**Kick-off: filter fan unit for switch cabinets**

Panel builders need a unit that blows filtered room air into a cabinet through its door or side wall. Typical cabinets shed 1.5 kW and may run 10 K above the room, so we need at least 450 m³/h with a clean filter. The supply is 230 V, 50 Hz, the duty is continuous, and the unit may draw up to 80 W.

It must fit the trade's 292 mm square cut-out in painted sheet of 1 to 2.5 mm. One person fits it from outside, without tools. The trade's four 4.5 mm screw holes on a 302 mm square must be usable, and splash-tight when they are not used.

Limits:
- face within 360 mm square, at most 30 mm proud of the wall
- at most 135 mm deep behind the wall's outer face
- at most 3.5 kg
- −25 to +50 °C
- IP54 from the room, IP20 inside the cabinet
- turning parts guarded to ISO 13857 on both sides
- V0 plastics around live parts
- supply conductors of 0.75 to 2.5 mm²

Supply cables arrive from any side, so the installer must be able to choose among four directions. Some customers will want the same unit to extract; they must be able to convert it on site with no extra parts.

Maintenance staff change the filter from the room, without tools and with the cabinet shut. Nothing but the filter should come away in their hands. If someone knocks the unit while it is open, nothing may break.

We expect 60,000 a year. This is a middle-priced catalogue product: cost matters, but not ahead of sealing and safety. We are a plastics moulder with our own assembly line, and we buy in motors and electrical parts. Our cutting press takes soft sheet up to 12 mm thick.

The designer's answer:

**Air first, then depth**

Air carries about 0.335 Wh/m³K, so 1.5 kW at 10 K needs 450 m³/h. I aim for 550, because a filter clogs. That is 0.153 m³/s. Through a 264 mm square of filter it moves at 2.2 m/s, and through a 158 mm throat at 7.8 m/s. I estimate that filter, louvres and guards take about 90 Pa at that flow.

The depth limit decides where the motor goes. A motor behind the wheel would stack some 58 mm of motor on 48 mm of wheel and 33 mm of filter box: 139 mm before any guard, against 135 allowed. An external-rotor motor inside the hub removes that stack. I buy a capacitor type with ball bearings and a thermal protector, rated 70 W at about 2,600 rpm, with a 92 mm rotor.

A plain axial wheel gains nothing from a growing radius and would have little pressure to spare. A radial wheel throws its air sideways, and a short straight duct has no room to turn it back. I choose a diagonal wheel. Its blade tips run from radius 84 to 98 mm, so the tip speed rises from 22.9 to 26.7 m/s. That alone gives 0.6 × (26.7² − 22.9²), or about 110 Pa before losses. Seven blades wrap 38° each, 266° in all, so none hides another from a straight mould pull. The outer shroud would cover the blades' fronts, so it is moulded separately and welded to their tips.

**Two things in one hole**

The cabinet wall, the filter and the front have one fixed position, while the fan has to turn and flip. So I split the unit into a filter box that stays in the wall and a fan module that locks onto its back. A one-piece housing would save a joint, but it would fix the cable's direction and the air's.

Depth adds up to 33 mm of box, 79 mm of module and a 6.5 mm spigot: 118.5 mm. The module's widest point, the cable saddle at one corner, lies 141.4 mm from the centre line, inside the cut-out's 146.

The module locks by a bayonet. Four studs on a 229 mm circle enter keyholes, and a 6° twist pulls the flange up ramps with 0.15 mm of overlap. A sprung peg then drops behind a tooth in the box's floor. Four teeth give four cable directions. Both module faces carry the same keyholes, spigot and peg, so turning it over makes it extract.

**Holding thin and thick sheet**

Screws alone would need tools, so twelve wing clips hold the box. The seal is a soft foam bead, 3.8 mm high, beside a rim that lands on the sheet. With one catch step set for 2.5 mm sheet, a 1 mm sheet would leave the bead 3.6 mm high, only 5% squeezed. Two steps, 1.8 and 2.6 mm behind the rim's face, keep it between 2.0 and 2.8 mm: 47 to 26%. The bead is about 1.2 m long and 3.2 mm wide; a quarter squeezed, at 25 kPa, it pushes back with about 100 N, or 8 N per clip. Each catch bears on 1.25 × 7 mm, so about 0.9 MPa; at 47% both are higher and still to be tested.

Each clip is a 1.6 mm blade bent up to 2.5 mm over some 27 mm: 1.5 × 1.6 × 2.5 / 27² = 0.8% strain, which ABS takes for a moment's push. In sheet of 1.8 mm and more it stays bent by 1.25 mm, or 0.4%, and its creep is to be tested. The blades stand outside an unbroken wall, so they open no leak. The four screw holes keep a 0.4 mm skin until a screw pierces it, and the seal rings each one.

**A front that opens, and lets go**

A lift-off front is simpler, but it leaves a loose piece in the user's hand. Mine hinges at the bottom and swings down 90°. Five forks ride on 5 mm bars, and a barbed tongue in each hooks behind its bar. The bars have a flat, so the tongues go on or off only while the front is open. If someone leans on the open front, its heel levers the forks off their bars. I estimate this happens at about 2.2 Nm, before anything yields.

At the top sits an acetal latch with its own moulded leaf spring. Lifting its lip turns it up to 14° and lowers a hook out of a keeper on the box. The hook's catch lies almost level with the pivot, so the filter's push has hardly any lever to open it.

The slats rise inward to shed splashes. They can't overlap along the mould's pull: seen straight on, over 4 mm stays open between one slat's back and the next tip. Slides for seventeen open bays would cost far more than the filter and draining floor behind, which have to catch what gets through.

The filter is a 12 mm felt mat, the most our press cuts. Its rim is squeezed to 10.5 mm on an unbroken ledge. At 90 Pa the fan sucks on it with about 6 N, so a star of ribs backs it.

**Fingers, screws and mains**

ISO 13857 allows slots up to 6 mm if moving parts lie at least 10 mm behind. The guard rings stand 7.5 mm apart with 1.6 mm bars, leaving 5.9 mm; the widest slot, at the outlet's rim, is 6.0. The nearest turning parts, the wheel's screw heads, lie 10.4 mm behind the inlet guard's face.

Eleven haunched struts carry the motor. Its M4 screws at 1 Nm pull about 1,250 N, and 12 mm washers spread that to 13 MPa on the nylon. Terminals and capacitor sit in a pod beside the duct, behind a snap-on cover.

**Eight injection moulds**

At 60,000 a year every rigid piece that we make is injection moulded. Box and front are ABS V0. Fan halves, wheel and shroud are PA6-GF30 V0, for stiffness near a warm motor. The terminal cover is PC-ABS V0. The box needs four slides under its clips and one through the latch's keeper, and fills through the star's hub, where the sprue is drilled out. The seal is foamed in a shut mould and glued on.

Assembly starts with the terminal block and capacitor on the motor carrier. The shroud is welded to the wheel, and the wheel is screwed to the rotor and balanced with it. The motor is screwed in and its leads connected; the inlet half closes the module with four tapping screws. The module twists onto the sealed box, then come terminal cover, mat, front (fitted open, from below) and latch.

**Against the brief**

- Flow of 450 m³/h: to be tested; I expect 550.
- Power: the motor is rated 70 W against 80 allowed, but the wheel sets what it really draws, which is to be measured.
- Continuous duty: not shown; the motor's order must name it, at 50 °C.
- Face, projection, depth: met at 323, 25.8 (the seal can hold the rim 0.8 mm off the sheet) and 118.5 mm, against 360, 30 and 135.
- Mass: met, about 3.0 kg against 3.5.
- Cut-out and screw holes: met, with guides 291.4 mm across and 4.5 mm holes on 302. The lower screws are reached only with the front off.
- Sheet range: open at the thick end, where 2.5 mm sheet leaves 0.1 mm before the second catch. The tolerances of sheet, paint and moulding are to be added up, and that catch moved back to suit.
- Fitting and filter change without tools: met by design; push-in and latch forces to be tested. Wiring does need tools, among them a blade to free the terminal cover.
- IP54 and IP20: to be tested. The open line between the slats is the weak spot.
- ISO 13857: met as dimensioned, but thinly at the inlet, with 10.4 mm behind 5.9 mm slots; mouldings to be measured. Behind the 6.0 mm slot at the outlet, what turns lies over 25 mm away.
- V0 around live parts: met by our mouldings; the terminal block and capacitor are bought, so their orders name V0 too.
- Temperature range: to be tested.
- Conductors: 2.5 mm² is met by the bought terminal block's rating; its order must name 0.75 mm² as well.
- Four directions and extraction: met; flow when extracting to be tested.
- A knock while open: not met yet, and breakage to be tested. The front comes off under a light push, so it too can come away in the hand, which the brief rules out, or fall on someone. Before release a cord must tie it to the box and still let it off its bars. The model has none yet: its two anchors, its slack and a place for it to lie when the front is shut are to be worked out, and then drop-tested. The front also sags about 5° when open; how near its own weight brings it to letting go is to be worked out along with the cord.
- Cost: not costed.

Two more weak spots are mine. The shroud runs only 1.4 mm from the nozzle at its closest, so the halves must centre well. And the motor mount should ring near 83 Hz against 43 Hz running speed, an estimate still to be tested: twice that speed, 87 Hz, and the motor's hum at twice the mains, 100 Hz, lie close above it. The struts must become stiffer or softer, until the mount rings clear of all three.

design.py (build123d, millimetres) builds the pieces and their assembly, and ends with product, the parts list, where each made piece names the folder of its shop programs. Its other words: bodies: what moves as one, the first standing still; joins: how the copies of a body hold; joints: a tree, each at 0 in the pose drawn; after: joints that move first; holds_by: the pair that keeps a setting, or hand, or load; loose: taken away before the rest moves; stops: copies that meet at the end of a range; followers: pushed along until they touch; order: each copy with the way it comes from, and how far; show: about six seconds of the product at work; stands: false if it is held, hung or bolted down; mounted: what a wall, door or bench holds; along: threaded on before the wire is fixed; limbs: a latch, tab or flap that bends as part of its piece; yearly: how many are made in a year; spec: the ratings, loads, sizes and flows of such a product; turn: leaves its place by turning; tools: tool points with their payload; harnesses: wires and cables with their ends, holds and runs, cut to length. Part 1 of 2:

FILE: design.py
"""Enclosure filter fan unit: 323 mm face, 230 V, 550 m3/h."""
from functools import cache
from math import cos, radians, sin, tan

from build123d import *


WALL, PLAY = 2, 0.3
DRAFT, SHUT_OFF = 0.6, 3  # degrees

# Grille. Like box, seal and mat it is drawn with x right, y up and z out of the cabinet's wall.
FACE, PROUD, SKIRT_Z = 323, 25, 1.5
SLATS, SLAT_PITCH, CAP_Y, TIP_Z, BOW_R = 19, 17, 150, 24.5, 1050
TIPS = [CAP_Y - SLAT_PITCH * k for k in range(SLATS)]
PANEL = 5.5  # the closed top bay lies this far behind the tips
SLAT_TOP = [(0, 0), (0, 1.5), (PANEL, 7.5), (10, 9.5), (14, 13.5), (6, 16.6)]  # (setback, rise) from the tip
SLAT_UNDER = [(1, -0.8), (6.5, 5.3), (11, 7.4), (13, 9.6), (13, 13)]
CAP_TOP = [(0, 0), (0, 1.5), (3.5, 8), (9, 12.5)]
BORDER = [(162, 6.4), (157, 7.7), (154, 7.7), (149.5, 9), (146.5, 9), (144, 10.5), (140.8, 10.5)]  # (x, z) of its steps
SIDE_RIB_X, SIDE_RIB_W, MIDDLE_RIB_Z, MIDDLE_RIB_TOP = 141.4, 3.2, 14.5, 104
SURROUND_Y, SURROUND_W, SURROUND_LEAN, SURROUND_R, SURROUND_RIM = 121.5, 53, 14, 9, 3.5
BACK_Z, PRESS_Z, PRESS_Y, GRILLE_GATE = 5, 2.5, 138.4, (0, 5)

# Latch and hinge
LATCH_W, LATCH_TOP, LATCH_LIP, LATCH_RISE = 24, 150.5, 115, 1.7
PIVOT_Y, PIVOT_Z, PIVOT_D, LIFT = 146, 19.5, 3.5, 14
HOOK_W, HOOK_REACH, HOOK_Y, HOOK_BITE = 12, 12.5, 145.3, 1.8
SHELF_Y, LEAF_T, LEAF_REACH, LEAF_DROP, PRELOAD = 124, 1.05, 14, 8, 0.8
HINGE_Y, HINGE_Z, HINGE_D, HINGE_PITCH, SWING, HEEL = -156, 10.5, 5, 34, 90, 2.7
FORK_W, FORK_R, CHEEK_W, LUG_W, TONGUE_W, TONGUE_T, BARB, CATCH_ANGLE = 21, 5.2, 2.6, 3, 13.6, 2.2, 0.8, 45
SHOULDER = HINGE_D / 2 * cos(radians(CATCH_ANGLE))

# Filter box, for the trade cut-out of 292 x 292 with four holes 4.5 at 302
CUT_OUT, HOLE_PITCH, HOLE_D, KNOCK_OUT, DEPTH = 292, 302, 4.5, 0.4, 118.5
FLANGE, FLANGE_Z, LAND, LAND_R, COLLAR_R, SEAL_W, SEAL_T = 317, 2, 297.5, 10.5, 3.7, 3.2, 3.8
BAY, BAY_SLOPE, LEDGE, LEDGE_Z, FLOOR, BOX_DEPTH, OPENING_R = 278, 4, 264, -8, 246, 33, 103.6
CLIPS_X, CLIP_L, CLIP_T, CLIP_Z, CLIP_W, CLIP_BITE = (-105, 0, 105), 31, 1.5, -17, 7, 1.25
CATCHES_Z = (-1.8, -2.6)  # for painted sheet of 1 to 1.7 and of 1.8 to 2.5; thicker sheet takes screws
MAT_RIBS_X, STAR_Z, STAR_HUB, SPRUE_D = (-60, -30, 30, 60), -18, 22, 6
MAT_R, MAT_T = 3, 12

# Fan module, drawn with z along the air and x toward the terminal pod
FAN_SQUARE, CORNER_X, PLATE_T, DUCT_R, DUCT_T, SPIGOT_H = 226, 131, 2.5, 105, 3, 6.5
FAN_DEPTH = DEPTH - BOX_DEPTH - SPIGOT_H
SPLIT = FAN_DEPTH / 2
STUD_R, STUD_ANGLE, STUD_D, STUD_H, NECK_W, TWIST, HEAD_Z, CLAMP = 114.5, 22, 9, 5.2, 3.5, 6, 2.9, 0.15
CATCH_T, CATCH_H, CATCH_ROOT, PEG_Y, PEG_L, PEG_BITE, PRESS = 1.8, 8, 16, -10, 5, 1.5, 5
THROAT_R, NOZZLE_R, NOZZLE_H, OUTLET_R = 79, 18, 16, 100.3
GUARD_Z, GUARD_T, BAR_W, RING_PITCH = 1, 3, 1.6, 7.5
STRUT_T, STRUT_H, HAUNCH = 2.8, 13, (84, 25)
POSTS, POST_D, POST_BORE, SEAT_T = [(0, 111.5), (-111.5, 0), (0, -111.5), (171.5, 0)], 12, 8.4, 3
SCREW_D, SCREW_L, PILOT_D, BOSS_D = 3.5, 13, 3, 7.5
STATOR_D, STATOR_H, MOTOR_PCD, MOTOR_SCREW_L, WASHER_D, WASHER_T, ROTOR_D, ROTOR_Z, ROTOR_L = 78, 14, 58, 10, 12, 1, 92, 18, 42.5
BLADES, WRAP, COLLAR_Z, SLEEVE_R, GRIP = 7, 38, 13, 47.8, 0.1
ROOT, TIP = (Vector(50.5, 24), Vector(72, 60)), (Vector(84, 22), Vector(98, 50))  # (r, z) of a blade's leading and trailing edge
CAMBER = [(0, 1.3), (0.26, 2.9), (0.59, 2.7), (1, 1.3)]  # (share of the way back, thickness along z) at even steps of its wrap

# Terminal pod
POD_X, POD_W, POD_SHIFT, POD_CHAMFER, POD_STEP = 178, 44, 2, 8, 23
RAMP_X, RAMP_L, WINDOW_X, WINDOW_L, WINDOW_H = 126, 8, 148, 32, 25
COVER_H, COVER_T, BARB_Z, SADDLE_W, SADDLE_L, TIE_Y = 9, 1.5, -2.5, 10, 24, 40
BLOCK_Y, BLOCK_Z, BLOCK_W, BLOCK_H, POLE_PITCH, CLAMPS_Z, EAR_PITCH, EAR_T = 4, 35.5, 16, 14, 5, (3, 11), 27, 4
CAPACITOR, CAPACITOR_AT, LUG_AT, LUG_Z = (13, 22, 32), (116, 9.5), (116, -6), 12.5
LEAD_ANGLE, LEAD_Z, CHANNEL_W, CHANNEL_H = -7, 6, 7.6, 9.5


def polar(r, angle):
    return r * cos(radians(angle)), r * sin(radians(angle))


BAYONET = Location(Plane((0, 0, -BOX_DEPTH), x_dir=(-1, -1, 0), z_dir=(0, 0, -1)))
QUARTERS = [Rot(0, 0, 90 * k) for k in range(4)]
HINGES = [HINGE_PITCH * k for k in range(-2, 3)]
LUGS = [x + side * ((FORK_W + LUG_W) / 2 + PLAY) for x in HINGES for side in (-1, 1)]
EARS = [(WINDOW_X + side * EAR_PITCH / 2, BLOCK_Y) for side in (-1, 1)]
POLES = {net: POLE_PITCH * (k - 1.5) for k, net in enumerate(("PE", "L", "N", "Z"))}
MOTOR_HOLES = [polar(MOTOR_PCD / 2, 45 + 90 * k) for k in range(4)]  # M4, in stator and rotor


def outline(points):
    with BuildSketch() as sketch:
        Polygon(*points, align=None)
    return sketch.sketch


def drafted(sketch, z0, z1, angle=DRAFT):
    """The sketch at z0, drawn up or down to z1, narrowing by the angle."""
    with BuildPart() as body:
        extrude(Pos(0, 0, z0) * sketch, z1 - z0, dir=(0, 0, 1))
        if angle:
            draft(body.faces().sort_by(Axis.Z)[1:-1], Plane.XY.offset(z0), angle if z1 > z0 else -angle)
    return body.part


def block(w, h, z0, z1, at=(0, 0), r=0, angle=DRAFT):
    """A drafted rectangle, w by h at z0."""
    with BuildSketch() as plan, Locations(at):
        RectangleRounded(w, h, r) if r else Rectangle(w, h)
    return drafted(plan.sketch, z0, z1, angle)


def pin(d, z0, z1, at=(0, 0), angle=DRAFT):
    """A drafted circle, d across at z0."""
    with BuildSketch() as plan, Locations(at):
        Circle(d / 2)
    return drafted(plan.sketch, z0, z1, angle)


def turned(points, arc=360):
    """An (r, z) section revolved about z."""
    with BuildPart() as body:
        revolve(Plane.XZ * outline(points), Axis.Z, arc)
    return body.part


def across(section, width, x=0):
    """A (y, z) section drawn along x."""
    with BuildPart() as body:
        extrude(Plane.YZ.offset(x) * section, width / 2, both=True)
    return body.part


def bowed(section):
    """A (setback, y) section swept along the grille's bow."""
    axis = Axis((0, 0, TIP_Z - BOW_R), (0, 1, 0))
    with BuildPart() as body:
        revolve(Plane((0, 0, TIP_Z), x_dir=(0, 0, -1), z_dir=(1, 0, 0)) * section, axis, 20)
    return body.part.rotate(axis, -10)


def repeated(shape, tips):
    """The points of one slat at each of these tips, from the lowest up."""
    return [(s, y + rise) for y in reversed(tips) for s, rise in shape]


def surround(inset):
    """The U round the latch."""
    half, high = SURROUND_W / 2 - inset, 45
    top = half + high * tan(radians(SURROUND_LEAN))
    with BuildSketch() as plan:
        Polygon((-half, 0), (half, 0), (top, high), (-top, high), align=None)
        fillet(plan.vertices().group_by(Axis.Y)[0], SURROUND_R - inset)
    return Pos(0, SURROUND_Y + inset) * plan.sketch


def latch_window(z):
    """The window for the latch, from its pivot forward or back to z."""
    top, bottom = LATCH_TOP + LATCH_RISE, LATCH_LIP - 1.5
    return block(LATCH_W + 2 * PLAY, top - bottom, PIVOT_Z, z, (0, (top + bottom) / 2), angle=-DRAFT)


def hinge_fork(x):
    """Two slotted cheeks ride on a bar. The tongue between them hooks behind it, and lets go if the open grille is forced."""
    r, crest, slope = HINGE_D / 2 + 0.1, SHOULDER - BARB, radians(CATCH_ANGLE)
    with BuildSketch() as cheek, Locations((HINGE_Y, HINGE_Z)):
        Circle(FORK_R)
        Rectangle(2 * FORK_R, 15, align=(Align.CENTER, Align.MIN))
        Circle(r, mode=Mode.SUBTRACT)
        Polygon((-r, 0), (-r - 0.1, -6), (r + 0.1, -6), (r, 0), align=None, mode=Mode.SUBTRACT)
    catch = [(y, (y * cos(slope) - r) / sin(slope)) for y in (r, crest)]
    tongue = outline([(r, 15), *catch, (crest, -3.3), (r - 0.4, -5), (r + 1.2, -5), (r + TONGUE_T, -1), (r + TONGUE_T + 0.3, 15)])
    with BuildPart() as fork:
        add([block(CHEEK_W, 12, PROUD, 0, (x + side * (FORK_W - CHEEK_W) / 2, HINGE_Y)) for side in (-1, 1)])
        add(across(cheek.sketch, FORK_W + 1, x), mode=Mode.INTERSECT)
        add(across(Pos(HINGE_Y, HINGE_Z) * tongue, FORK_W, x) & block(TONGUE_W, 12, PROUD, 0, (x, HINGE_Y)))
    return fork.part


def tongue_windows(length):
    """The ways from below to the tongues' barbs."""
    low, top = HINGE_Y - length, HINGE_Y + HINGE_D / 2 + 0.6
    behind_sill = bowed(outline([(WALL - 0.1, low), (WALL - 0.1, TIPS[-1] + 0.4), (4.2, top), (PROUD, top), (PROUD, low)]))
    return [behind_sill & block(TONGUE_W + 0.2, FACE, HINGE_Z - 5.3, PROUD, (x, HINGE_Y), angle=0) for x in HINGES]


def sill_gaps(length):
    """The sill is open below, to drain and to swing clear of the box's lugs. Its rear edge is the heel that stops the swing."""
    y, edge = HINGE_Y + 1 - length / 2, -FACE / 2
    corners = across(outline([(edge - length, 0), (edge + 3, 0), (edge, 3), (edge - length, 3)]), FACE + length)  # these swing clear of the wall
    return [corners, block(FACE - 2 * WALL - 0.2, length, 0, HINGE_Z - HEEL, (0, y), angle=SHUT_OFF),
            *[block(LUG_W + 2.4, length, 0, HINGE_Z + 4, (x, y - 1.5), angle=SHUT_OFF) for x in LUGS]]


@cache
def grille_front():
    """The grille as seen from the room, solid behind."""
    edge = FACE / 2 + 1
    with BuildSketch() as louvre:
        Polygon((30, -edge), (0, -edge), *repeated(SLAT_TOP, TIPS[1:]), *repeated(CAP_TOP, TIPS[:1]), (30, edge), align=None)
        fillet([v for v in louvre.vertices() if round(v.X, 1) in (3.5, PANEL, 10)], 4)
        add(outline([(PANEL, TIPS[1] + 5), (20, TIPS[1] + 5), (20, CAP_Y + 1), (PANEL, CAP_Y + 1)]))  # closed top bay
    with BuildPart() as recesses:  # inside the U, on both sides of the latch
        add(drafted(surround(SURROUND_RIM), PROUD, TIP_Z - PANEL + 0.3))
        add(block(90, 30, SKIRT_Z, 30, (0, CAP_Y + 14)), mode=Mode.SUBTRACT)
        add(block(LATCH_W + 2 * WALL + 1.5, 90, SKIRT_Z, 30, (0, CAP_Y)), mode=Mode.SUBTRACT)
    with BuildPart() as front:
        add(drafted(surround(-0.7), 8, PROUD, SHUT_OFF))  # the U runs up over the cap as a low band
        add(across(outline([(110, 0), (edge + 1, 0), (edge + 1, 15.5), (CAP_Y + 8.5, 21.5), (CAP_Y + 2, PROUD), (110, PROUD)]), 90), mode=Mode.INTERSECT)
        add(recesses, mode=Mode.SUBTRACT)
        add(bowed(louvre.sketch))
        add(block(1.7, MIDDLE_RIB_TOP - TIPS[-1] - 8, BACK_Z, MIDDLE_RIB_Z, (0, (MIDDLE_RIB_TOP + TIPS[-1]) / 2 + 2)))
        add([block(1.7, 9, BACK_Z, MIDDLE_RIB_Z - 3, (x, TIPS[-2] - 3)) for x in HINGES if x])  # webs tie the sill to the bottom rib
        for side in (-1, 1):  # stepped borders
            with BuildSketch(Plane.XZ.offset(-TIPS[1] - WALL)):
                add(outline([(side * x, z) for x, z in [(BORDER[0][0], 0), *BORDER, (BORDER[-1][0] - 0.6, 0)]]))
            extrude(amount=TIPS[1] - TIPS[-1])
        add(block(FACE, FACE, SKIRT_Z, 30, r=1), mode=Mode.INTERSECT)
        add(latch_window(PROUD + 1), mode=Mode.SUBTRACT)
        add(block(LATCH_W + WALL, 1.8, PIVOT_Z, PROUD - WALL, (0, SHELF_Y - 1)))  # the latch rests on this
    return front.part


def make_grille():
    inner, back, edge, rib = FACE - 2 * WALL, PANEL + WALL, FACE / 2 + 1, WALL + 0.3
    sill = [(40, -edge), (WALL, -edge), (WALL, TIPS[-1] + 0.3)]
    cap = [(back, CAP_Y + 1.6), (2.6, CAP_Y + 2), (5.1, CAP_Y + 6.7), (12, edge), (40, edge)]
    under_slats = sill + repeated(SLAT_UNDER, TIPS[2:])[1:] + repeated([SLAT_UNDER[0], (back, 5.2)], TIPS[1:2]) + cap
    under_border = sill + repeated([(back, 1.6), (3.8, 2), (back, 5.8)], TIPS[1:])[2:] + cap
    with BuildPart() as closed:  # the borders and the U let no air in
        add([block(40, 2 * FACE, 0, 30, (side * (SIDE_RIB_X + 20), 0), angle=0) for side in (-1, 1)])
        add(drafted(surround(1.5), 0, 30))
        add(block(90, 30, -1, 31, (0, CAP_Y + 10), angle=0), mode=Mode.SUBTRACT)
    with BuildPart() as hollow:  # the room behind the grille, less its ribs
        add(bowed(outline(under_slats)) - closed.part)
        add(bowed(outline(under_border)) & closed.part)
        add(block(inner, inner, 0, 30), mode=Mode.INTERSECT)
        add(block(rib, 254, PROUD, BACK_Z, (0, MIDDLE_RIB_TOP + 4 - 127)), mode=Mode.SUBTRACT)
        add([block(rib, 10, PROUD, BACK_Z, (x, TIPS[-2] - 3)) for x in HINGES if x], mode=Mode.SUBTRACT)
        for side in (-1, 1):
            add(block(SIDE_RIB_W, FACE, PROUD, 0, (side * SIDE_RIB_X, 0)), mode=Mode.SUBTRACT)
            add(block(WALL + 1, 46, PROUD, BACK_Z + WALL, (side * (LATCH_W / 2 + 1), MIDDLE_RIB_TOP + 23)), mode=Mode.SUBTRACT)  # latch cheeks
            add(block(128, rib, PROUD, 0, (side * 70, 1 - PRESS_Y)), mode=Mode.SUBTRACT)  # bottom rib, with gaps that drain
        add(latch_window(0))
        add(block(2 * SIDE_RIB_X, rib, PROUD, 0, (0, PRESS_Y - 1)), mode=Mode.SUBTRACT)  # top rib, which also stops the latch
        add(block(LATCH_W + 3, rib, PROUD, BACK_Z - 0.8, (0, SHELF_Y - 1)), mode=Mode.SUBTRACT)  # the leaf's shelf
        add(block(inner, inner, 0, BACK_Z) - block(BAY, BAY, BACK_Z, PRESS_Z))  # both ribs and the slats' ends press the mat's rim on its ledge
        add(sill_gaps(12) + tongue_windows(10))
        add([hinge_fork(x) for x in HINGES], mode=Mode.SUBTRACT)
    with BuildPart() as grille:
        add(grille_front())
        add(hollow, mode=Mode.SUBTRACT)
        add(pin(4.2, MIDDLE_RIB_Z - 1, SKIRT_Z, GRILLE_GATE))  # takes the sprue and steadies the mat
        for side in (-1, 1):  # the latch's pivots, square behind for its barb
            with BuildSketch(Plane.YZ.offset(side * (HOOK_W / 2 + 1))), Locations((PIVOT_Y, PIVOT_Z)):
                Circle(PIVOT_D / 2)
                Rectangle(PIVOT_D, PIVOT_D / 2, align=(Align.CENTER, Align.MAX))
            extrude(amount=side * (LATCH_W - HOOK_W) / 2)
    return grille.part


def make_latch():
    """A bell crank, drawn about its pivot with x out of the wall and y up: lifting the lip lowers the hook."""
    front, top, lip, r = PROUD - PIVOT_Z, LATCH_TOP - PIVOT_Y, LATCH_LIP - PIVOT_Y, PIVOT_D / 2
    rear, root, foot = front - WALL, SHELF_Y - PIVOT_Y + LEAF_DROP, SHELF_Y - PIVOT_Y - PRELOAD
    hook, end, under = HOOK_Y - PIVOT_Y, -HOOK_REACH - 2.8, -r - 2.2
    with BuildSketch() as badge:
        add(outline([(front, top), (front, lip + 6.5), (front - 1.5, lip + 4), (front, lip + 1), (front, lip), (front - 1.5, lip),
                     (front - 3.3, lip + 3.7), (rear, lip + 6.8), (rear, top)]))
        add(outline([(rear, 0.9), (1, 0.9), (0, -r), (-2, -r), (-3.5, -r - 0.6), (-3.5, under), (rear - 0.6, under), (rear, root + 3)]))  # seat
        Circle(r + 0.05, mode=Mode.SUBTRACT)
        add(outline([(rear, r + 1.7), (-4.6, r + 2.3), (-4.6, r + 0.7), (-2.7, r - 0.6), (-2, r - 0.6), (-2, r + 0.9), (rear, r + 0.4)]))  # snap finger
    with BuildSketch() as leaf:  # the spring, drawn free
        add(outline([(rear + 1, root), (1 - LEAF_REACH, foot + 0.9), (-LEAF_REACH, foot), (-LEAF_REACH - 0.8, foot + 0.3),
                     (-LEAF_REACH - 0.8, foot + 0.25 + LEAF_T), (rear + 1, root + LEAF_T)]))
        add(Pos(rear + 0.7, root) * Rectangle(1.4, 5, mode=Mode.PRIVATE))
        fillet([v for v in leaf.vertices() if abs(v.X - rear) < 0.01 and abs(v.Y - root) < 2], 0.6)
    heel = (PRESS_Y - PIVOT_Y - end * sin(radians(LIFT))) / cos(radians(LIFT))
    arm = outline([(rear + 1, under + 0.3), (end, heel), (end, hook - 1.3), (-HOOK_REACH - 0.4, hook + HOOK_BITE), (-HOOK_REACH, hook + HOOK_BITE),
                   (-HOOK_REACH, hook - 0.7), (rear + 1, hook - 0.7)])
    tail = outline([(rear - 0.5, lip + 4.7), (rear - 9, lip - 0.5), (rear - 8.2, lip - 1.8), (rear, lip + 3.2)])  # back of the finger recess
    with BuildPart() as latch:
        for side in (-1, 1):
            add([drafted(section, 0, side * width / 2) for section, width in ((badge.sketch, LATCH_W), (leaf.sketch, HOOK_W), (arm, HOOK_W), (tail, LATCH_W - 2))])
        fillet([e for e in latch.edges().filter_by(Axis.X) if e.center().Y > top - 0.5 and abs(e.center().Z) > 1], 1.1)
    return latch.part


def funnel(*levels):
    """A square funnel through these (z, size)."""
    with BuildPart() as body:
        for z, size in levels:
            with BuildSketch(Plane.XY.offset(z)):
                RectangleRounded(size, size, 3)
        loft(ruled=True)
    return body.part


@cache
def box_room():
    """The inside of the filter box: the mat's bay, whose slope wedges the mat and drains outward, its ledge and the funnel."""
    with BuildPart() as room:
        add(block(LAND - 2 * WALL, LAND - 2 * WALL, FLANGE_Z + WALL, FLANGE_Z, r=LAND_R - WALL, angle=BAY_SLOPE))
        add(block(BAY, BAY, FLANGE_Z, LEDGE_Z, r=MAT_R, angle=BAY_SLOPE))
        add(funnel((LEDGE_Z, LEDGE), (WALL - BOX_DEPTH, FLOOR - 2.6)))
    return room.part


def fan_opening():
    """The opening in the floor, and the room up to the star of ribs that carries the mat."""
    return pin(2 * OPENING_R, -BOX_DEPTH, STAR_Z, angle=SHUT_OFF)


def sprue_hole():
    """Drilled through the star's hub, to take the sprue off."""
    return pin(SPRUE_D, STAR_Z, STAR_Z + PLATE_T, angle=0)


def stud_windows():
    """The openings under the stud heads, in the fan's frame."""
    return [turn * Rot(0, 0, STUD_ANGLE) * block(4, STUD_D + 1.5, -WALL - 0.5, HEAD_Z, (STUD_R + side * (NECK_W / 2 + 1.7), 0), angle=SHUT_OFF)
            for turn in QUARTERS for side in (-1, 1)]


def hinge_notches():
    """The gaps between the lugs, behind the hinge bars."""
    return [block(FORK_W + 1.7, 10, FLANGE_Z, HINGE_Z, (x, HINGE_Y + HEEL - 4.7), angle=SHUT_OFF) for x in HINGES]


def keeper_eye(length):
    """The opening that the latch's hook enters."""
    return block(HOOK_W + 1.5, length, FLANGE_Z + WALL, PIVOT_Z - HOOK_REACH + PLAY / 2, (0, HOOK_Y - 0.5 + length / 2), angle=0)


def sheet_land(grow):
    """The rim and the screw collars, which limit the seal's squeeze."""
    with BuildSketch() as plan:
        RectangleRounded(LAND + 2 * grow, LAND + 2 * grow, LAND_R + grow)
        with GridLocations(HOLE_PITCH, HOLE_PITCH, 2, 2):
            Circle(COLLAR_R + grow)
    return plan.sketch


def wing_clip():
    """A sprung blade outside the unbroken wall, on a fin that guides the box into the cut-out; its ramp has two steps."""
    face, (thin, thick), (first, second) = CUT_OUT / 2 - PLAY, CATCHES_Z, (CUT_OUT / 2 + CLIP_BITE * k for k in (1, 2))
    fin = outline([(FLOOR / 2, 0.5), (face, 0.5), (face - 0.2, CLIP_Z), (face - 5, CLIP_Z - 8), (FLOOR / 2, CLIP_Z - 8)])
    ramp = outline([(face - 0.5, thin), (first, thin), (first, thick), (second, thick), (second, thick - 1), (face - 0.5, CLIP_Z + 1)])
    with BuildPart() as clip:
        add(across(fin, 4, -CLIP_L / 2 - 1) & block(2.6, 60, 1, CLIP_Z - 9, (-CLIP_L / 2 - 1, face)))
        add(block(CLIP_L + 1, CLIP_T + 0.1, thin, CLIP_Z, (-0.5, face - 0.1 - CLIP_T / 2)))
        add(Pos((CLIP_L - CLIP_W) / 2 - 0.3, 0) * (across(ramp, CLIP_W + 1) & block(CLIP_W, 20, thin, CLIP_Z, (0, face))))
    return clip.part


def hinge_bar():
    """Its flat lets the tongue's barb on, and off again, only while the grille is open."""
    r = HINGE_D / 2
    flat = outline([(-r, SHOULDER - BARB - 0.15), (SHOULDER, SHOULDER), (SHOULDER, r + 1), (-r, r + 1)])
    with BuildPart() as bar:
        with BuildSketch(Plane.YZ):
            Circle(r)
        extrude(amount=FORK_W / 2 + LUG_W, both=True)
        add(across(flat, TONGUE_W + 1), mode=Mode.SUBTRACT)
    return bar.part


def peg_slot():
    """The fan's peg rides along this slot in the floor and drops behind its tooth."""
    tooth, entry = PEG_L / 2 + 0.5, 17.5
    points = [(-4.5, -3), (1.5, -3), (1.5, tooth), (CATCH_T / 2 - PEG_BITE, tooth), (0.5, entry), (-6, entry)]  # (outward, along) from the peg
    return drafted(outline([(CATCH_T / 2 - CORNER_X - a, PEG_Y - b) for a, b in points]), 0, -WALL, 0)


def make_filter_box():
    front, stop, clip, bar = FLANGE_Z + WALL, HINGE_Y + HEEL, wing_clip(), hinge_bar()
    lug = outline([(HINGE_Y - HINGE_D / 2 - 0.3, FLANGE_Z), (WALL - LAND / 2 - 0.5, FLANGE_Z), (WALL - LAND / 2 - 0.5, 5),
                   (HINGE_Y + HINGE_D / 2 + 1, HINGE_Z), (HINGE_Y - HINGE_D / 2 - 0.2, HINGE_Z)])
    stud = Pos(*polar(STUD_R, STUD_ANGLE)) * turned([(0, 0), (STUD_D / 2, 0), (STUD_D / 2 - 0.1, HEAD_Z + 1), (STUD_D / 2 - 1.5, STUD_H), (0, STUD_H)])
    with BuildPart() as ribs:  # they carry the mat against the fan's suction
        add([Rot(0, 0, 45 * k) * block(2.4, 2 * BAY, -BOX_DEPTH, LEDGE_Z) for k in range(4)])
        add([turn * block(1.8, 36, -BOX_DEPTH, LEDGE_Z, (x, OPENING_R + 20)) for turn in QUARTERS for x in MAT_RIBS_X])
        add(pin(STAR_HUB, STAR_Z, LEDGE_Z))
        add(pin(STAR_HUB - 2 * WALL - 0.4, LEDGE_Z, STAR_Z + PLATE_T), mode=Mode.SUBTRACT)
    with BuildPart() as box:
        add(block(FLANGE, FLANGE, FLANGE_Z, front, r=3))
        add(block(BAY + 2 * WALL, 12, FLANGE_Z, front, (0, stop - 6), angle=-DRAFT), mode=Mode.SUBTRACT)  # the sill swings through here
        add([block(HINGE_PITCH - FORK_W - 2, 3, FLANGE_Z, HINGE_Z - 3.5, (HINGE_PITCH * (k - 2.5), stop + 1.5)) for k in range(6)])  # its heel stops under these
        extrude(sheet_land(0), FLANGE_Z, dir=(0, 0, 1))
        add(block(BAY + 2 * WALL, BAY + 2 * WALL, FLANGE_Z, LEDGE_Z - WALL, r=MAT_R + WALL, angle=BAY_SLOPE))
        add(funnel((LEDGE_Z - WALL, LEDGE + 2.6), (-BOX_DEPTH, FLOOR)))
        add([turn * Pos(x, 0) * clip for turn in QUARTERS for x in CLIPS_X])
        with GridLocations(HOLE_PITCH, HOLE_PITCH, 2, 2):  # for countersunk M4; a skin keeps each tight until a screw pierces it
            add(turned([(0, KNOCK_OUT), (HOLE_D / 2, KNOCK_OUT), (HOLE_D / 2, front - 2.25), (4.5, front), (0, front)]), mode=Mode.SUBTRACT)
        add(box_room() - ribs.part, mode=Mode.SUBTRACT)
        add([BAYONET * turn * stud for turn in QUARTERS])
        add([fan_opening()] + [BAYONET * window for window in stud_windows()] + [BAYONET * turn * peg_slot() for turn in QUARTERS], mode=Mode.SUBTRACT)
        add(sprue_hole(), mode=Mode.SUBTRACT)
        add(block(HOOK_W + 7, 2.8, FLANGE_Z, PIVOT_Z - HOOK_REACH + 3, (0, HOOK_Y + 1.35)))  # keeper
        add(keeper_eye(5), mode=Mode.SUBTRACT)
        add([across(lug, 5, x) & block(LUG_W, 30, FLANGE_Z, HINGE_Z, (x, HINGE_Y)) for x in LUGS])
        add(hinge_notches(), mode=Mode.SUBTRACT)
        add([Pos(x, HINGE_Y, HINGE_Z) * bar for x in HINGES])
    return box.part


def make_seal():
    """A domed bead of soft foam (25 kPa at a quarter squeezed), drawn free, that also rings each screw hole."""
    with BuildPart() as seal:
        with BuildSketch(Plane.XY.offset(FLANGE_Z)):
            add(offset(sheet_land(0.2 + SEAL_W + 3), -3, mode=Mode.PRIVATE))
            add(sheet_land(0.2), mode=Mode.SUBTRACT)
        extrude(amount=-SEAL_T)
        fillet(seal.edges().group_by(Axis.Z)[0], SEAL_W / 2 - 0.1)
    return seal.part


def make_mat():
    """The filter mat, as large as the mouth of its bay."""
    with BuildPart() as mat:
        with BuildSketch():
            RectangleRounded(BAY, BAY, MAT_R)
        extrude(amount=MAT_T)
    return mat.part


def pod(side, inset=0):
    """The terminal pod's plan, shifted toward the side of its window."""
    x0, x, y, c = DUCT_R - 8, POD_X - inset, POD_W / 2 - inset, POD_CHAMFER - inset / 2
    return Pos(0, side * POD_SHIFT) * outline([(x0, -y), (x - c, -y), (x, c - y), (x, y - c), (x - c, y), (x0, y)])


def post_bores(seat):
    """The hollows of the four screw posts, which end this far from the split."""
    return [pin(POST_BORE, 0, SPLIT - seat, at) for at in POSTS]


def fan_half(window_side):
    """What both halves share, so that either face locks on the box: flange, keyholes, catch, duct, pod and posts."""
    arm_x, arm_from, arm_to = CATCH_T / 2 - CORNER_X, PEG_Y - PEG_L / 2, CATCH_ROOT + 6
    lean, duct_out = SPLIT * tan(radians(DRAFT)), DUCT_R + DUCT_T + 0.2
    slot = turned([(STUD_R + a * (NECK_W / 2 + 0.6), z) for a, z in ((-1, 0), (1, 0), (1, STUD_H), (-1, STUD_H))], TWIST + 2.26)
    keyhole = Rot(0, 0, STUD_ANGLE - TWIST) * (slot + pin(STUD_D + 1, 0, STUD_H, (STUD_R, 0), 0))
    wedge = Rot(0, 0, STUD_ANGLE) * across(outline([(-8, 2), (-8, PLATE_T), (0, HEAD_Z + CLAMP), (5, HEAD_Z + CLAMP), (5, 2)]), STUD_D + 1, STUD_R)
    with BuildPart() as half:
        with BuildSketch() as flange:
            Rectangle(FAN_SQUARE, FAN_SQUARE, rotation=45)
            Rectangle(2 * CORNER_X, 2 * CORNER_X, mode=Mode.INTERSECT)
            fillet(flange.vertices(), 8)
            with Locations((-CORNER_X, CATCH_ROOT)):  # frees the catch's arm, and stops it after 3 mm
                RectangleRounded(2 * CATCH_T + 6, 34, 1.5, align=(Align.CENTER, Align.MAX), mode=Mode.SUBTRACT)
        extrude(amount=PLATE_T)
        add([turn * wedge for turn in QUARTERS])  # these draw the flange tight under the studs' heads
        add([turn * keyhole for turn in QUARTERS], mode=Mode.SUBTRACT)
        add(drafted(pod(window_side), 0, SPLIT))
        add([drafted(pod(window_side, DUCT_T - lean), SPLIT, PLATE_T), pin(2 * DUCT_R + DUCT_T, SPLIT, PLATE_T, angle=0)], mode=Mode.SUBTRACT)
        add(turned([(DUCT_R, 0), (duct_out, 0), (duct_out - lean, SPLIT), (DUCT_R + lean, SPLIT)]))
        add(turned([(OPENING_R - r, z) for r, z in ((0.5, 0), (0.65, -WALL), (1.9, -SPIGOT_H), (2.95, -SPIGOT_H), (3.1, 0))]))  # finds the box's opening before the studs touch
        add([pin(POST_D, 0, SPLIT, at) for at in POSTS])
        for length, depth in ((WINDOW_L, WINDOW_H / 2), (WINDOW_L + 4, 3)):  # the window, and a slot at each end for a blade to free the cover
            add(block(length, 10, SPLIT, SPLIT - depth, (WINDOW_X, window_side * (POD_W / 2 + POD_SHIFT))), mode=Mode.SUBTRACT)
        add(block(CATCH_T, arm_to - arm_from, 0, CATCH_H, (arm_x, (arm_to + arm_from) / 2)))
        add(block(CATCH_T, PEG_L, 0, -WALL - 1, (arm_x, PEG_Y)))
        add(block(3.6, 9, 0, CATCH_H, (arm_x - 1, PEG_Y + 2.5), r=1.2))  # release button
    return half.part


def guard_rings(first, count, z0, z1):
    w, radii = BAR_W / 2, [first + RING_PITCH * k for k in range(count)]
    return [turned([(r - w, z0), (r + w, z0), (r + w - 0.05, z1), (r - w + 0.05, z1)]) for r in radii]


def inlet_mouth():
    """The room in front of the inlet guard's back, out to the middle of the nozzle's wall."""
    lip, back = THROAT_R + NOZZLE_R, GUARD_Z + GUARD_T
    wall = [(lip - (NOZZLE_R - 1) * sin(radians(a)), NOZZLE_R - (NOZZLE_R - 1) * cos(radians(a))) for a in (0, 20, 40, 60)]
    return turned([(0, 0), (lip, 0), *wall, (THROAT_R + 1.2, NOZZLE_H), (THROAT_R - 0.3, NOZZLE_H), (THROAT_R - 1, back), (0, back)])


def make_inlet_half():
    lip, back, spokes = THROAT_R + NOZZLE_R, GUARD_Z + GUARD_T, 16
    spoke = block(87, BAR_W + 0.4, NOZZLE_H, GUARD_Z, (51.5, 0)) & inlet_mouth()
    tab = outline([(DUCT_R + r, z) for r, z in ((2, 1), (7.5, 1), (5.2, SPLIT + 3), (3.6, SPLIT + 3), (3, SPLIT), (2, SPLIT))])
    with BuildPart() as inlet:
        add(fan_half(-1))
        Hole(lip)
        with BuildSketch(Plane.XZ):  # nozzle
            with Locations((lip, NOZZLE_R)):
                Circle(NOZZLE_R)
                Circle(NOZZLE_R - PLATE_T, mode=Mode.SUBTRACT)
            Rectangle(lip, NOZZLE_H, align=Align.MIN, mode=Mode.INTERSECT)
        revolve(axis=Axis.Z)
        add([pin(21, back, GUARD_Z), *guard_rings(17, 9, back, GUARD_Z)])
        add([Rot(0, 0, 360 / spokes * k) * spoke for k in range(spokes)])
        add([turn * Rot(0, 0, 45) * (across(tab, 4) & block(WALL + 0.6, 240, 0, SPLIT + 3)) for turn in QUARTERS])  # these centre the carrier
        add(Rot(0, 0, -LEAD_ANGLE) * block(2.2, CHANNEL_W - 0.4, SPLIT, FAN_DEPTH - CHANNEL_H, (DUCT_R + DUCT_T / 2, 0)))  # shuts the leads' slot in the carrier
        add(post_bores(SCREW_L - 1) + [pin(PILOT_D, SPLIT, SPLIT - SCREW_L + 1, at) for at in POSTS], mode=Mode.SUBTRACT)
    return inlet.part


def pod_step(inset=0):
    """The room behind the pod's lower outer end."""
    x, z = RAMP_X - inset, POD_STEP + inset
    return Rot(0, 0, -90) * across(outline([(x, 0), (x + RAMP_L + inset / 3, z), (2 * POD_X, z), (2 * POD_X, 0)]), 2 * POD_X)


def make_motor_carrier():
    """Drawn from its outer face, with z against the air. Every other spoke is a strut, haunched up the duct."""
    seat, sill = STATOR_D / 2 + PLAY, SPLIT - WINDOW_H / 2
    span, middle = DUCT_R - seat, ((DUCT_R + seat) / 2 + 1, 0)
    web = outline([(0, 0), (DUCT_R + 1, 0), (DUCT_R + 1, HAUNCH[1]), (HAUNCH[0], STRUT_H), (0, STRUT_H)])
    spoke, strut = block(span, BAR_W, 0, GUARD_T, middle), block(span, STRUT_T, 0, SPLIT, middle) & Rot(0, 0, -90) * across(web, 2 * STRUT_T)
    with BuildSketch() as saddle:  # a tie in its waist holds the supply cable
        with Locations((WINDOW_X, POD_W / 2 + POD_SHIFT - 1)):
            Rectangle(SADDLE_W, SADDLE_L, align=(Align.CENTER, Align.MIN))
        with Locations((WINDOW_X, TIE_Y)), GridLocations(SADDLE_W, 0, 2, 1):
            Rectangle(3.5, 5.5, mode=Mode.SUBTRACT)
    with BuildPart() as carrier:
        add(fan_half(1))
        add(pod_step(PLATE_T) & drafted(pod(1, 1), 0, SPLIT))
        add(pod_step(), mode=Mode.SUBTRACT)
        add(drafted(saddle.sketch, POD_STEP, sill))
        add([block(SADDLE_W - 2, 1.2, sill, sill + 0.8, (WINDOW_X, TIE_Y + side * 4.5)) for side in (-1, 1)])  # these bite the jacket
        Hole(OUTLET_R)
        add(turned([(20, 0), (seat + 2.6, 0), (seat + 2.4, STRUT_H), (seat + 0.2, STRUT_H), (seat, GUARD_T), (19.9, GUARD_T)]))  # motor seat, open to cool the stator
        add(guard_rings(48.5, 7, 0, GUARD_T))
        add([Rot(0, 0, LEAD_ANGLE + 15 * k) * (spoke if k % 2 else strut) for k in range(1, 24)])
        add(Rot(0, 0, LEAD_ANGLE) * block(span, CHANNEL_W + 3, 0, CHANNEL_H, middle))  # the motor's leads run to the pod in this channel
        add(Rot(0, 0, LEAD_ANGLE) * block(span + 8, CHANNEL_W, SPLIT, GUARD_T, middle), mode=Mode.SUBTRACT)
        for at, z0, z1 in [(ear, POD_STEP + 1, BLOCK_Z) for ear in EARS] + [(LUG_AT, 1, LUG_Z)]:
            add(pin(BOSS_D, z0, z1, at))
            add(pin(PILOT_D, z1, z0 + 1, at), mode=Mode.SUBTRACT)
        add(post_bores(SEAT_T), mode=Mode.SUBTRACT)
        with Locations(POSTS):
            Hole(2)
        with Locations(MOTOR_HOLES):
            Hole(2.25)
    return carrier.part


def blade_line(share, shift, past_tip=0):
    """The (r, z) of a blade's span at this share of the way back, shifted in z, and drawn on through the hub."""
    root, tip = (lead + (trail - lead) * (share + shift / (trail - lead).Y) for lead, trail in (ROOT, TIP))
    return [(p.X, p.Y) for p in (root - (tip - root) * 0.15, tip + (tip - root) * past_tip)]


def twisted(sections, start=0, end=WRAP):
    """A body through (r, z) sections at even steps from one angle to another, against the wheel's turning."""
    with BuildPart() as body:
        for k, points in enumerate(sections):
            with BuildSketch(Plane.XZ.rotated((0, 0, -start - (end - start) * k / (len(sections) - 1)))):
                add(outline(points))
        loft()
    return body.part


def before_blade():
    """All that lies in front of a blade's back, and of the slope from there to the next blade."""
    lines = [blade_line(share, t / 2 - 0.2, 0.15) for share, t in CAMBER]
    sections = [[root, tip, (200, tip[1]), (200, -30), (30, -30), (30, root[1])] for root, tip in lines]
    return [twisted(sections), twisted([sections[-1], sections[0]], WRAP, 360 / BLADES)]


def make_impeller():
    """A mixed-flow wheel with twisted blades. The hub's cone is open behind each, and air passes along the rotor and its bare nose."""
    cap, (r0, z0, _), (r1, z1, _) = ROTOR_Z - PLATE_T, ROOT[0], ROOT[0] + (ROOT[1] - ROOT[0]) * 1.1
    inside = [(r1 - 2.7, z1), (r0 - 2.7, z0)]
    passage = turned([(r0 - 2.7, cap), (DUCT_R, cap), (DUCT_R, z1), *inside])
    blade = twisted([blade_line(share, -t / 2) + blade_line(share, t / 2)[::-1] for share, t in CAMBER]) & passage
    sector = blade + [turned([(r0, z0), (r1, z1), *inside]) & room for room in before_blade()]
    rib = turned([(ROTOR_D / 2 - GRIP, cap), (SLEEVE_R + 1, cap), (SLEEVE_R + 1, z0 - 1), (SLEEVE_R - 0.8, z0 - 1), (ROTOR_D / 2 - GRIP, z0 - 3)], 2.5)
    with BuildPart() as impeller:
        add(turned([(SLEEVE_R - 0.1, cap), (r0 - 1.2, cap), (r0 - 0.2, cap + 1.5), (r0, z0), (r0 - 0.5, z0 + 1.5), (SLEEVE_R + 0.1, z0 + 1.5)]))
        add([Rot(0, 0, side * 45) * block(2 * SLEEVE_R + 1, WASHER_D + 3, cap, ROTOR_Z) for side in (-1, 1)])
        with Locations(MOTOR_HOLES):
            Hole(2.25)
        add([sector.rotate(Axis.Z, 360 / BLADES * k, transform=True) for k in range(BLADES)])
        add([Rot(0, 0, 30 * k - 1.25) * rib for k in range(12)])  # short ribs centre it; the screws bite first and draw it onto them
    return impeller.part


def make_shroud():
    """The wheel's outer cone, welded to the blades' tips, so that both draw from two-plate moulds."""
    (r0, z0, _), (r1, z1, _) = TIP[0], TIP[0] + (TIP[1] - TIP[0]) * 1.04
    return turned([(r0 - 0.15, COLLAR_Z), (r0 + WALL, COLLAR_Z), (r0 + WALL + 0.15, z0 - 0.5), (r1 + 1.8, z1 - 1), (r1 + 1.8, z1), (r1, z1), (r0, z0)])


def cover_outside():
    return block(WINDOW_L - 2 * PLAY, WINDOW_H + 6, BARB_Z, COVER_H, angle=SHUT_OFF)


def make_terminal_cover():
    """Drawn on the pod's wall: its sides seat there, its ends fill the window and catch, and it goes on over the wired cable."""
    end, roof, leg = WINDOW_L / 2 - PLAY, COVER_H - COVER_T, WINDOW_H - 2 * PLAY
    barb = outline([(end + x, BARB_Z - z) for x, z in ((1, 0), (1, 0.8), (-0.3, 2.9), (0.2 - COVER_T, 2.9), (-COVER_T, 0))])
    with BuildSketch() as entry, Locations((0, WINDOW_H / 2)):
        SlotCenterToCenter(SADDLE_W, SADDLE_W + 2 * PLAY, 90)
    with BuildPart() as cover:
        add(cover_outside())
        add(block(2 * (end - COVER_T), WINDOW_H + 6 - 2 * COVER_T, BARB_Z, roof, angle=SHUT_OFF), mode=Mode.SUBTRACT)
        for side in (-1, 1):
            add(block(WINDOW_L + 2, 1.2, BARB_Z, roof, (0, side * (leg / 2 + 0.6))), mode=Mode.SUBTRACT)
            add(block(WINDOW_L + 2, 6, BARB_Z, 0, (0, side * (WINDOW_H / 2 + 3)), angle=0), mode=Mode.SUBTRACT)
            add(Rot(0, 0, 90 * side) * across(barb, leg))
        add(drafted(entry.sketch, BARB_Z, COVER_H), mode=Mode.SUBTRACT)
    return cover.part


def make_stator():
    with BuildPart() as stator:
        add([pin(STATOR_D, 0, STATOR_H, angle=0), pin(60, STATOR_H, 45, angle=0)])
        add([pin(4, 0, 10, at, 0) for at in MOTOR_HOLES], mode=Mode.SUBTRACT)
    return stator.part


def make_rotor():
    with BuildPart() as rotor:
        add(pin(ROTOR_D, 0, ROTOR_L, angle=0))
        add(pin(60.1, ROTOR_L, FAN_DEPTH - GUARD_T - 45.1 - ROTOR_Z, angle=0), mode=Mode.SUBTRACT)
        add([pin(4, 0, 10, at, 0) for at in MOTOR_HOLES], mode=Mode.SUBTRACT)
    return rotor.part


def make_terminal_block():
    """Four poles at 5 mm with fixing ears; each has two clamps toward the supply and two toward the motor."""
    with BuildPart() as terminals:
        add([block(len(POLES) * POLE_PITCH - 0.4, BLOCK_W, 0, BLOCK_H, angle=0), block(EAR_PITCH + 7, 8, 0, EAR_T, r=3, angle=0)])
        with GridLocations(EAR_PITCH, 0, 2, 1):
            Hole(1.9)
        for side in (-1, 1):
            with BuildSketch(Plane.XZ.offset(side * BLOCK_W / 2)):  # entries, with the release slot between them
                with Locations([(x, z) for x in POLES.values() for z in CLAMPS_Z]):
                    Circle(1.8)
                with Locations([(x, BLOCK_H / 2) for x in POLES.values()]):
                    Rectangle(3, 2.5)
            extrude(amount=-side * 5, mode=Mode.SUBTRACT)
    return terminals.part


def make_capacitor():
    y, z = LUG_AT[1] - CAPACITOR_AT[1], LUG_Z - PLATE_T
    with BuildPart() as capacitor:
        add([block(*CAPACITOR[:2], 0, CAPACITOR[2], r=1.5, angle=0), block(8, 12, z, z + EAR_T, (0, y + 2), r=2, angle=0)])
        with Locations((0, y)):
            Hole(2)
    return capacitor.part


def make_tapping_screw():
    r = SCREW_D / 2
    return turned([(0, -SCREW_L), (0.35, -SCREW_L), (r, 2.8 - SCREW_L), (r, 0), (3.3, 0), (3.3, 1.7), (2.25, 2.9), (0, 2.9)])


def make_motor_screw():
    return turned([(0, -MOTOR_SCREW_L), (1.55, -MOTOR_SCREW_L), (2, 0.5 - MOTOR_SCREW_L), (2, 0), (4, 0), (4, 1.4), (2.45, 3.1), (0, 3.1)])


def make_washer():
    return turned([(2.15, 0), (WASHER_D / 2, 0), (WASHER_D / 2, WASHER_T), (2.15, WASHER_T)])

FLIP = Rot(180, 0, 0)
FRONT = Location(Plane((0, 0, FACE / 2), x_dir=(1, 0, 0), z_dir=(0, -1, 0)))
LATCH = FRONT * Location(Plane((0, PIVOT_Y, PIVOT_Z), x_dir=(0, 0, 1), z_dir=(-1, 0, 0)))
FAN = FRONT * BAYONET
CARRIER = FAN * Pos(0, 0, FAN_DEPTH) * FLIP
COVER = FAN * Pos(WINDOW_X, PLAY - POD_W / 2 - POD_SHIFT, SPLIT) * Rot(90, 0, 0)
MOTOR_SEATS = [face * Pos(*xy) * FLIP for face in (CARRIER, FAN * Pos(0, 0, ROTOR_Z - PLATE_T)) for xy in MOTOR_HOLES]

if __name__ == "__main__":
    screw, motor_screw, washer = make_tapping_screw(), make_motor_screw(), make_washer()
    assembly = Compound(children=[
        FRONT * make_filter_box(),  # Filter box-1
        FRONT * make_seal(),  # Seal-1
        FRONT * Pos(0, 0, LEDGE_Z) * make_mat(),  # Filter mat-1
        FRONT * make_grille(),  # Grille-1
        LATCH * make_latch(),  # Latch-1
        FAN * make_inlet_half(),  # Inlet half-1
        CARRIER * make_motor_carrier(),  # Motor carrier-1
        CARRIER * Pos(0, 0, GUARD_T) * make_stator(),  # Motor stator-1
        FAN * Pos(0, 0, ROTOR_Z) * make_rotor(),  # Motor rotor-1
        FAN * make_impeller(),  # Impeller-1
        FAN * make_shroud(),  # Impeller shroud-1
        CARRIER * Pos(WINDOW_X, BLOCK_Y, BLOCK_Z) * make_terminal_block(),  # Terminal block-1
        CARRIER * Pos(*CAPACITOR_AT, PLATE_T) * make_capacitor(),  # Capacitor-1
        COVER * make_terminal_cover(),  # Terminal cover-1
        *[seat * washer for seat in MOTOR_SEATS],  # Washer
        *[seat * Pos(0, 0, WASHER_T) * motor_screw for seat in MOTOR_SEATS],  # Motor screw, thread lock
        *[CARRIER * Pos(*xy, SPLIT - SEAT_T) * FLIP * screw for xy in POSTS],  # Tapping screw
        *[CARRIER * Pos(*xy, BLOCK_Z + EAR_T) * screw for xy in EARS],  # Tapping screw
        CARRIER * Pos(*LUG_AT, LUG_Z + EAR_T) * screw,  # Tapping screw-7
    ])


def point(frame, x, y, z):
    return [round(v, 3) for v in (frame * Pos(x, y, z)).position]


def way(frame, x, y, z):
    return [round(a - b, 3) for a, b in zip(point(frame, x, y, z), point(frame, 0, 0, 0))]


def on_lead_bar(r):
    return point(CARRIER, *polar(r, LEAD_ANGLE), LEAD_Z)


def entries(nets, z):
    """The terminal block's inner entries at this height."""
    pins = {net: point(CARRIER, WINDOW_X + POLES[net], BLOCK_Y - BLOCK_W / 2, BLOCK_Z + z) for net in nets}
    return {"on": "Terminal block-1", "by": "spring", "at": [sum(v) / len(pins) for v in zip(*pins.values())], "out": way(CARRIER, 0, -1, 0), "pins": pins}


MOTOR = "external-rotor capacitor motor 230 V 70 W 2600 rpm, size 68, ball bearings, thermal protector"
MOTOR_THREADS = [{"male": False, "d": 4, "pitch": 0.7, "from": [*xy, 0], "to": [*xy, 10]} for xy in MOTOR_HOLES]
GREY, BLACK = "#dcddda plastic", "#2c2d30 plastic"
MOTOR_SCREWS = [f"Motor screw, thread lock-{k}" for k in range(1, 9)]
WASHERS = [f"Washer-{k}" for k in range(1, 9)]
TAPPING = [f"Tapping screw-{k}" for k in range(1, 8)]
PIVOT, CENTRE, RADIAL = point(LATCH, 0, 0, 0), point(FAN, 0, 0, 0), way(CARRIER, *polar(1, LEAD_ANGLE), 0)
RIGHT, LEFT, OUT, IN = [1, 0, 0], [-1, 0, 0], [0, -1, 0], [0, 1, 0]
HINGE, LEAF_Y = point(FRONT, 0, HINGE_Y, HINGE_Z), SHELF_Y - PIVOT_Y

product = {
    "name": "Enclosure filter fan unit",
    "yearly": 60000,
    "pieces": {
        "Filter box": {"folder": "filter_box", "material": "ABS V0", "finish": GREY},
        "Seal": {"folder": "seal", "material": "foam", "finish": "dark grey rubber"},
        "Filter mat": {"folder": "filter_mat", "material": "felt", "finish": "#202022 felt"},
        "Grille": {"folder": "grille", "material": "ABS V0", "finish": GREY},
        "Latch": {"folder": "latch", "material": "acetal (POM)", "finish": "#0a5c96 plastic"},
        "Inlet half": {"folder": "inlet_half", "material": "PA6-GF30 V0", "finish": BLACK},
        "Motor carrier": {"folder": "motor_carrier", "material": "PA6-GF30 V0", "finish": BLACK},
        "Impeller": {"folder": "impeller", "material": "PA6-GF30 V0", "finish": BLACK},
        "Impeller shroud": {"folder": "impeller_shroud", "material": "PA6-GF30 V0", "finish": BLACK},
        "Terminal cover": {"folder": "terminal_cover", "material": "PC-ABS V0", "finish": "#c0281e plastic"},
        "Motor stator": {"bought": MOTOR, "material": "aluminium", "finish": "aluminium", "grams": 750, "threads": MOTOR_THREADS},
        "Motor rotor": {"bought": MOTOR, "material": "steel", "finish": "black paint", "grams": 600, "threads": MOTOR_THREADS},
        "Capacitor": {"bought": "motor run capacitor 2 uF 450 V with lug and leads, V0 case", "material": "PBT", "finish": "black plastic", "grams": 18},
        "Terminal block": {"bought": "spring terminal block, 4 poles of 4 clamps, 2.5 mm2 400 V 16 A, V0", "material": "PA6", "finish": "grey plastic", "grams": 9},
        "Motor screw, thread lock": {"bought": f"ISO7045 M4x{MOTOR_SCREW_L}"},  # tightened to 1 Nm, which its washer spreads to 13 MPa
        "Washer": {"bought": "large washer ISO 7093 M4", "material": "steel", "finish": "zinc steel", "grams": 0.8},
        "Tapping screw": {"bought": f"TAPPING {SCREW_D}x{SCREW_L}"},
    },
    "bodies": {
        "box": ["Filter box-1", "Seal-1"],
        "mat": ["Filter mat-1"],
        "grille": ["Grille-1"],
        "latch": ["Latch-1"],
        "fan": ["Inlet half-1", "Motor carrier-1", "Motor stator-1", "Terminal block-1", "Capacitor-1", "Terminal cover-1", *WASHERS[:4], *MOTOR_SCREWS[:4], *TAPPING],
        "rotor": ["Motor rotor-1", "Impeller-1", "Impeller shroud-1", *WASHERS[4:], *MOTOR_SCREWS[4:]],
    },
    "joins": [["Seal-1", "Filter box-1", "glue"], ["Impeller-1", "Motor rotor-1", "press"], ["Impeller shroud-1", "Impeller-1", "weld"],
              ["Terminal cover-1", "Motor carrier-1", "snap"], ["Terminal cover-1", "Inlet half-1", "snap"],
              ["Latch-1", "Grille-1", "snap"], ["Grille-1", "Filter box-1", "snap"],
              ["Inlet half-1", "Filter box-1", "snap"]],  # a bayonet: the studs carry the fan and only the peg snaps
    "joints": [
        {"name": "lift", "type": "hinge", "on": "grille", "moves": "latch", "at": PIVOT, "axis": LEFT, "range": [0, LIFT]},
        {"name": "swing", "type": "hinge", "on": "box", "moves": "grille", "at": HINGE, "axis": RIGHT, "range": [0, SWING],
         "after": {"lift": LIFT}, "holds_by": ["Latch-1", "Filter box-1"]},  # pushed on past its stop, the heel levers the forks off their bars
        {"name": "change", "type": "slide", "on": "box", "moves": "mat", "at": point(FRONT, 0, 0, 0), "axis": OUT, "range": [0, 120],
         "after": {"lift": LIFT, "swing": SWING}, "loose": True},
        {"name": "twist", "type": "hinge", "on": "box", "moves": "fan", "at": CENTRE, "axis": IN, "range": [0, TWIST],
         "after": {"catch": PRESS}, "holds_by": ["Inlet half-1", "Filter box-1"]},  # it then lifts off, and refits at any quarter turn or flipped
        {"name": "spin", "type": "hinge", "on": "fan", "moves": "rotor", "at": CENTRE, "axis": IN},
    ],
    "limbs": [
        {"name": "leaf", "of": "Latch-1", "box": [[-LEAF_REACH - 2, LEAF_Y - 1, -LATCH_W], [1.9, LEAF_Y + LEAF_DROP + 2, LATCH_W]],
         "at": point(LATCH, 2, LEAF_Y + LEAF_DROP - 0.6, 0), "axis": RIGHT, "range": [0, LIFT + 2]},
        {"name": "catch", "of": "Inlet half-1", "box": [[-CORNER_X - 3, PEG_Y - PEG_L, -4], [CATCH_T + 1 - CORNER_X, CATCH_ROOT - 1, CATCH_H + 1]],
         "at": point(FAN, CATCH_T / 2 - CORNER_X, CATCH_ROOT - 1, CATCH_H / 2), "axis": IN, "range": [0, PRESS]},
    ],
    "followers": [{"joint": "leaf", "between": ["leaf", "Grille-1"], "toward": -1}],
    "stops": [{"joint": "swing", "at": SWING, "between": ["Grille-1", "Filter box-1"]},
              *[{"joint": "lift", "at": end, "between": ["Latch-1", "Grille-1"]} for end in (0, LIFT)],
              *[{"joint": "twist", "at": end, "between": ["Inlet half-1", "Filter box-1"]} for end in (0, TWIST)]],
    "harnesses": [  # the supply cable to L, N and PE, its tie and its 4 A fuse are the installer's
        {"name": "Motor leads", "after": MOTOR_SCREWS[3],
         "ends": {"motor": {"on": "Motor stator-1", "by": "lead", "at": on_lead_bar(STATOR_D / 2), "out": RADIAL}, "block": entries(POLES, CLAMPS_Z[0])},
         "holds": {name: {"tie": "Motor carrier-1", "at": on_lead_bar(r), "along": RADIAL} for name, r in (("t1", 67), ("t2", 97))},
         "runs": [{"via": ["motor", 28.5, "t1", 30.5, "t2"], "cover": "sleeve"}, ["t2", 74, point(CARRIER, 116, -13.5, 14), point(CARRIER, 130, -13.5, 34), "block"]],
         "wires": [["L", "motor.1", "block.L", "0.5 mm2 blue", 0.37], ["N", "motor.2", "block.N", "0.5 mm2 black", 0.3],
                   ["Z", "motor.3", "block.Z", "0.5 mm2 brown", 0.2], ["PE", "motor.4", "block.PE", "0.75 mm2 green-yellow"]]},
        {"name": "Capacitor leads", "after": MOTOR_SCREWS[3],
         "ends": {"capacitor": {"on": "Capacitor-1", "by": "lead", "at": point(CARRIER, *CAPACITOR_AT, PLATE_T + CAPACITOR[2]), "out": OUT},
                  "block": entries(("N", "Z"), CLAMPS_Z[1])},
         "runs": [["capacitor", 65, point(CARRIER, 125, 2, 54), point(CARRIER, 143, -12, 52), "block"]],
         "wires": [["N", "capacitor.1", "block.N", "0.5 mm2 black", 0.2], ["Z", "capacitor.2", "block.Z", "0.5 mm2 black", 0.2]]},
    ],
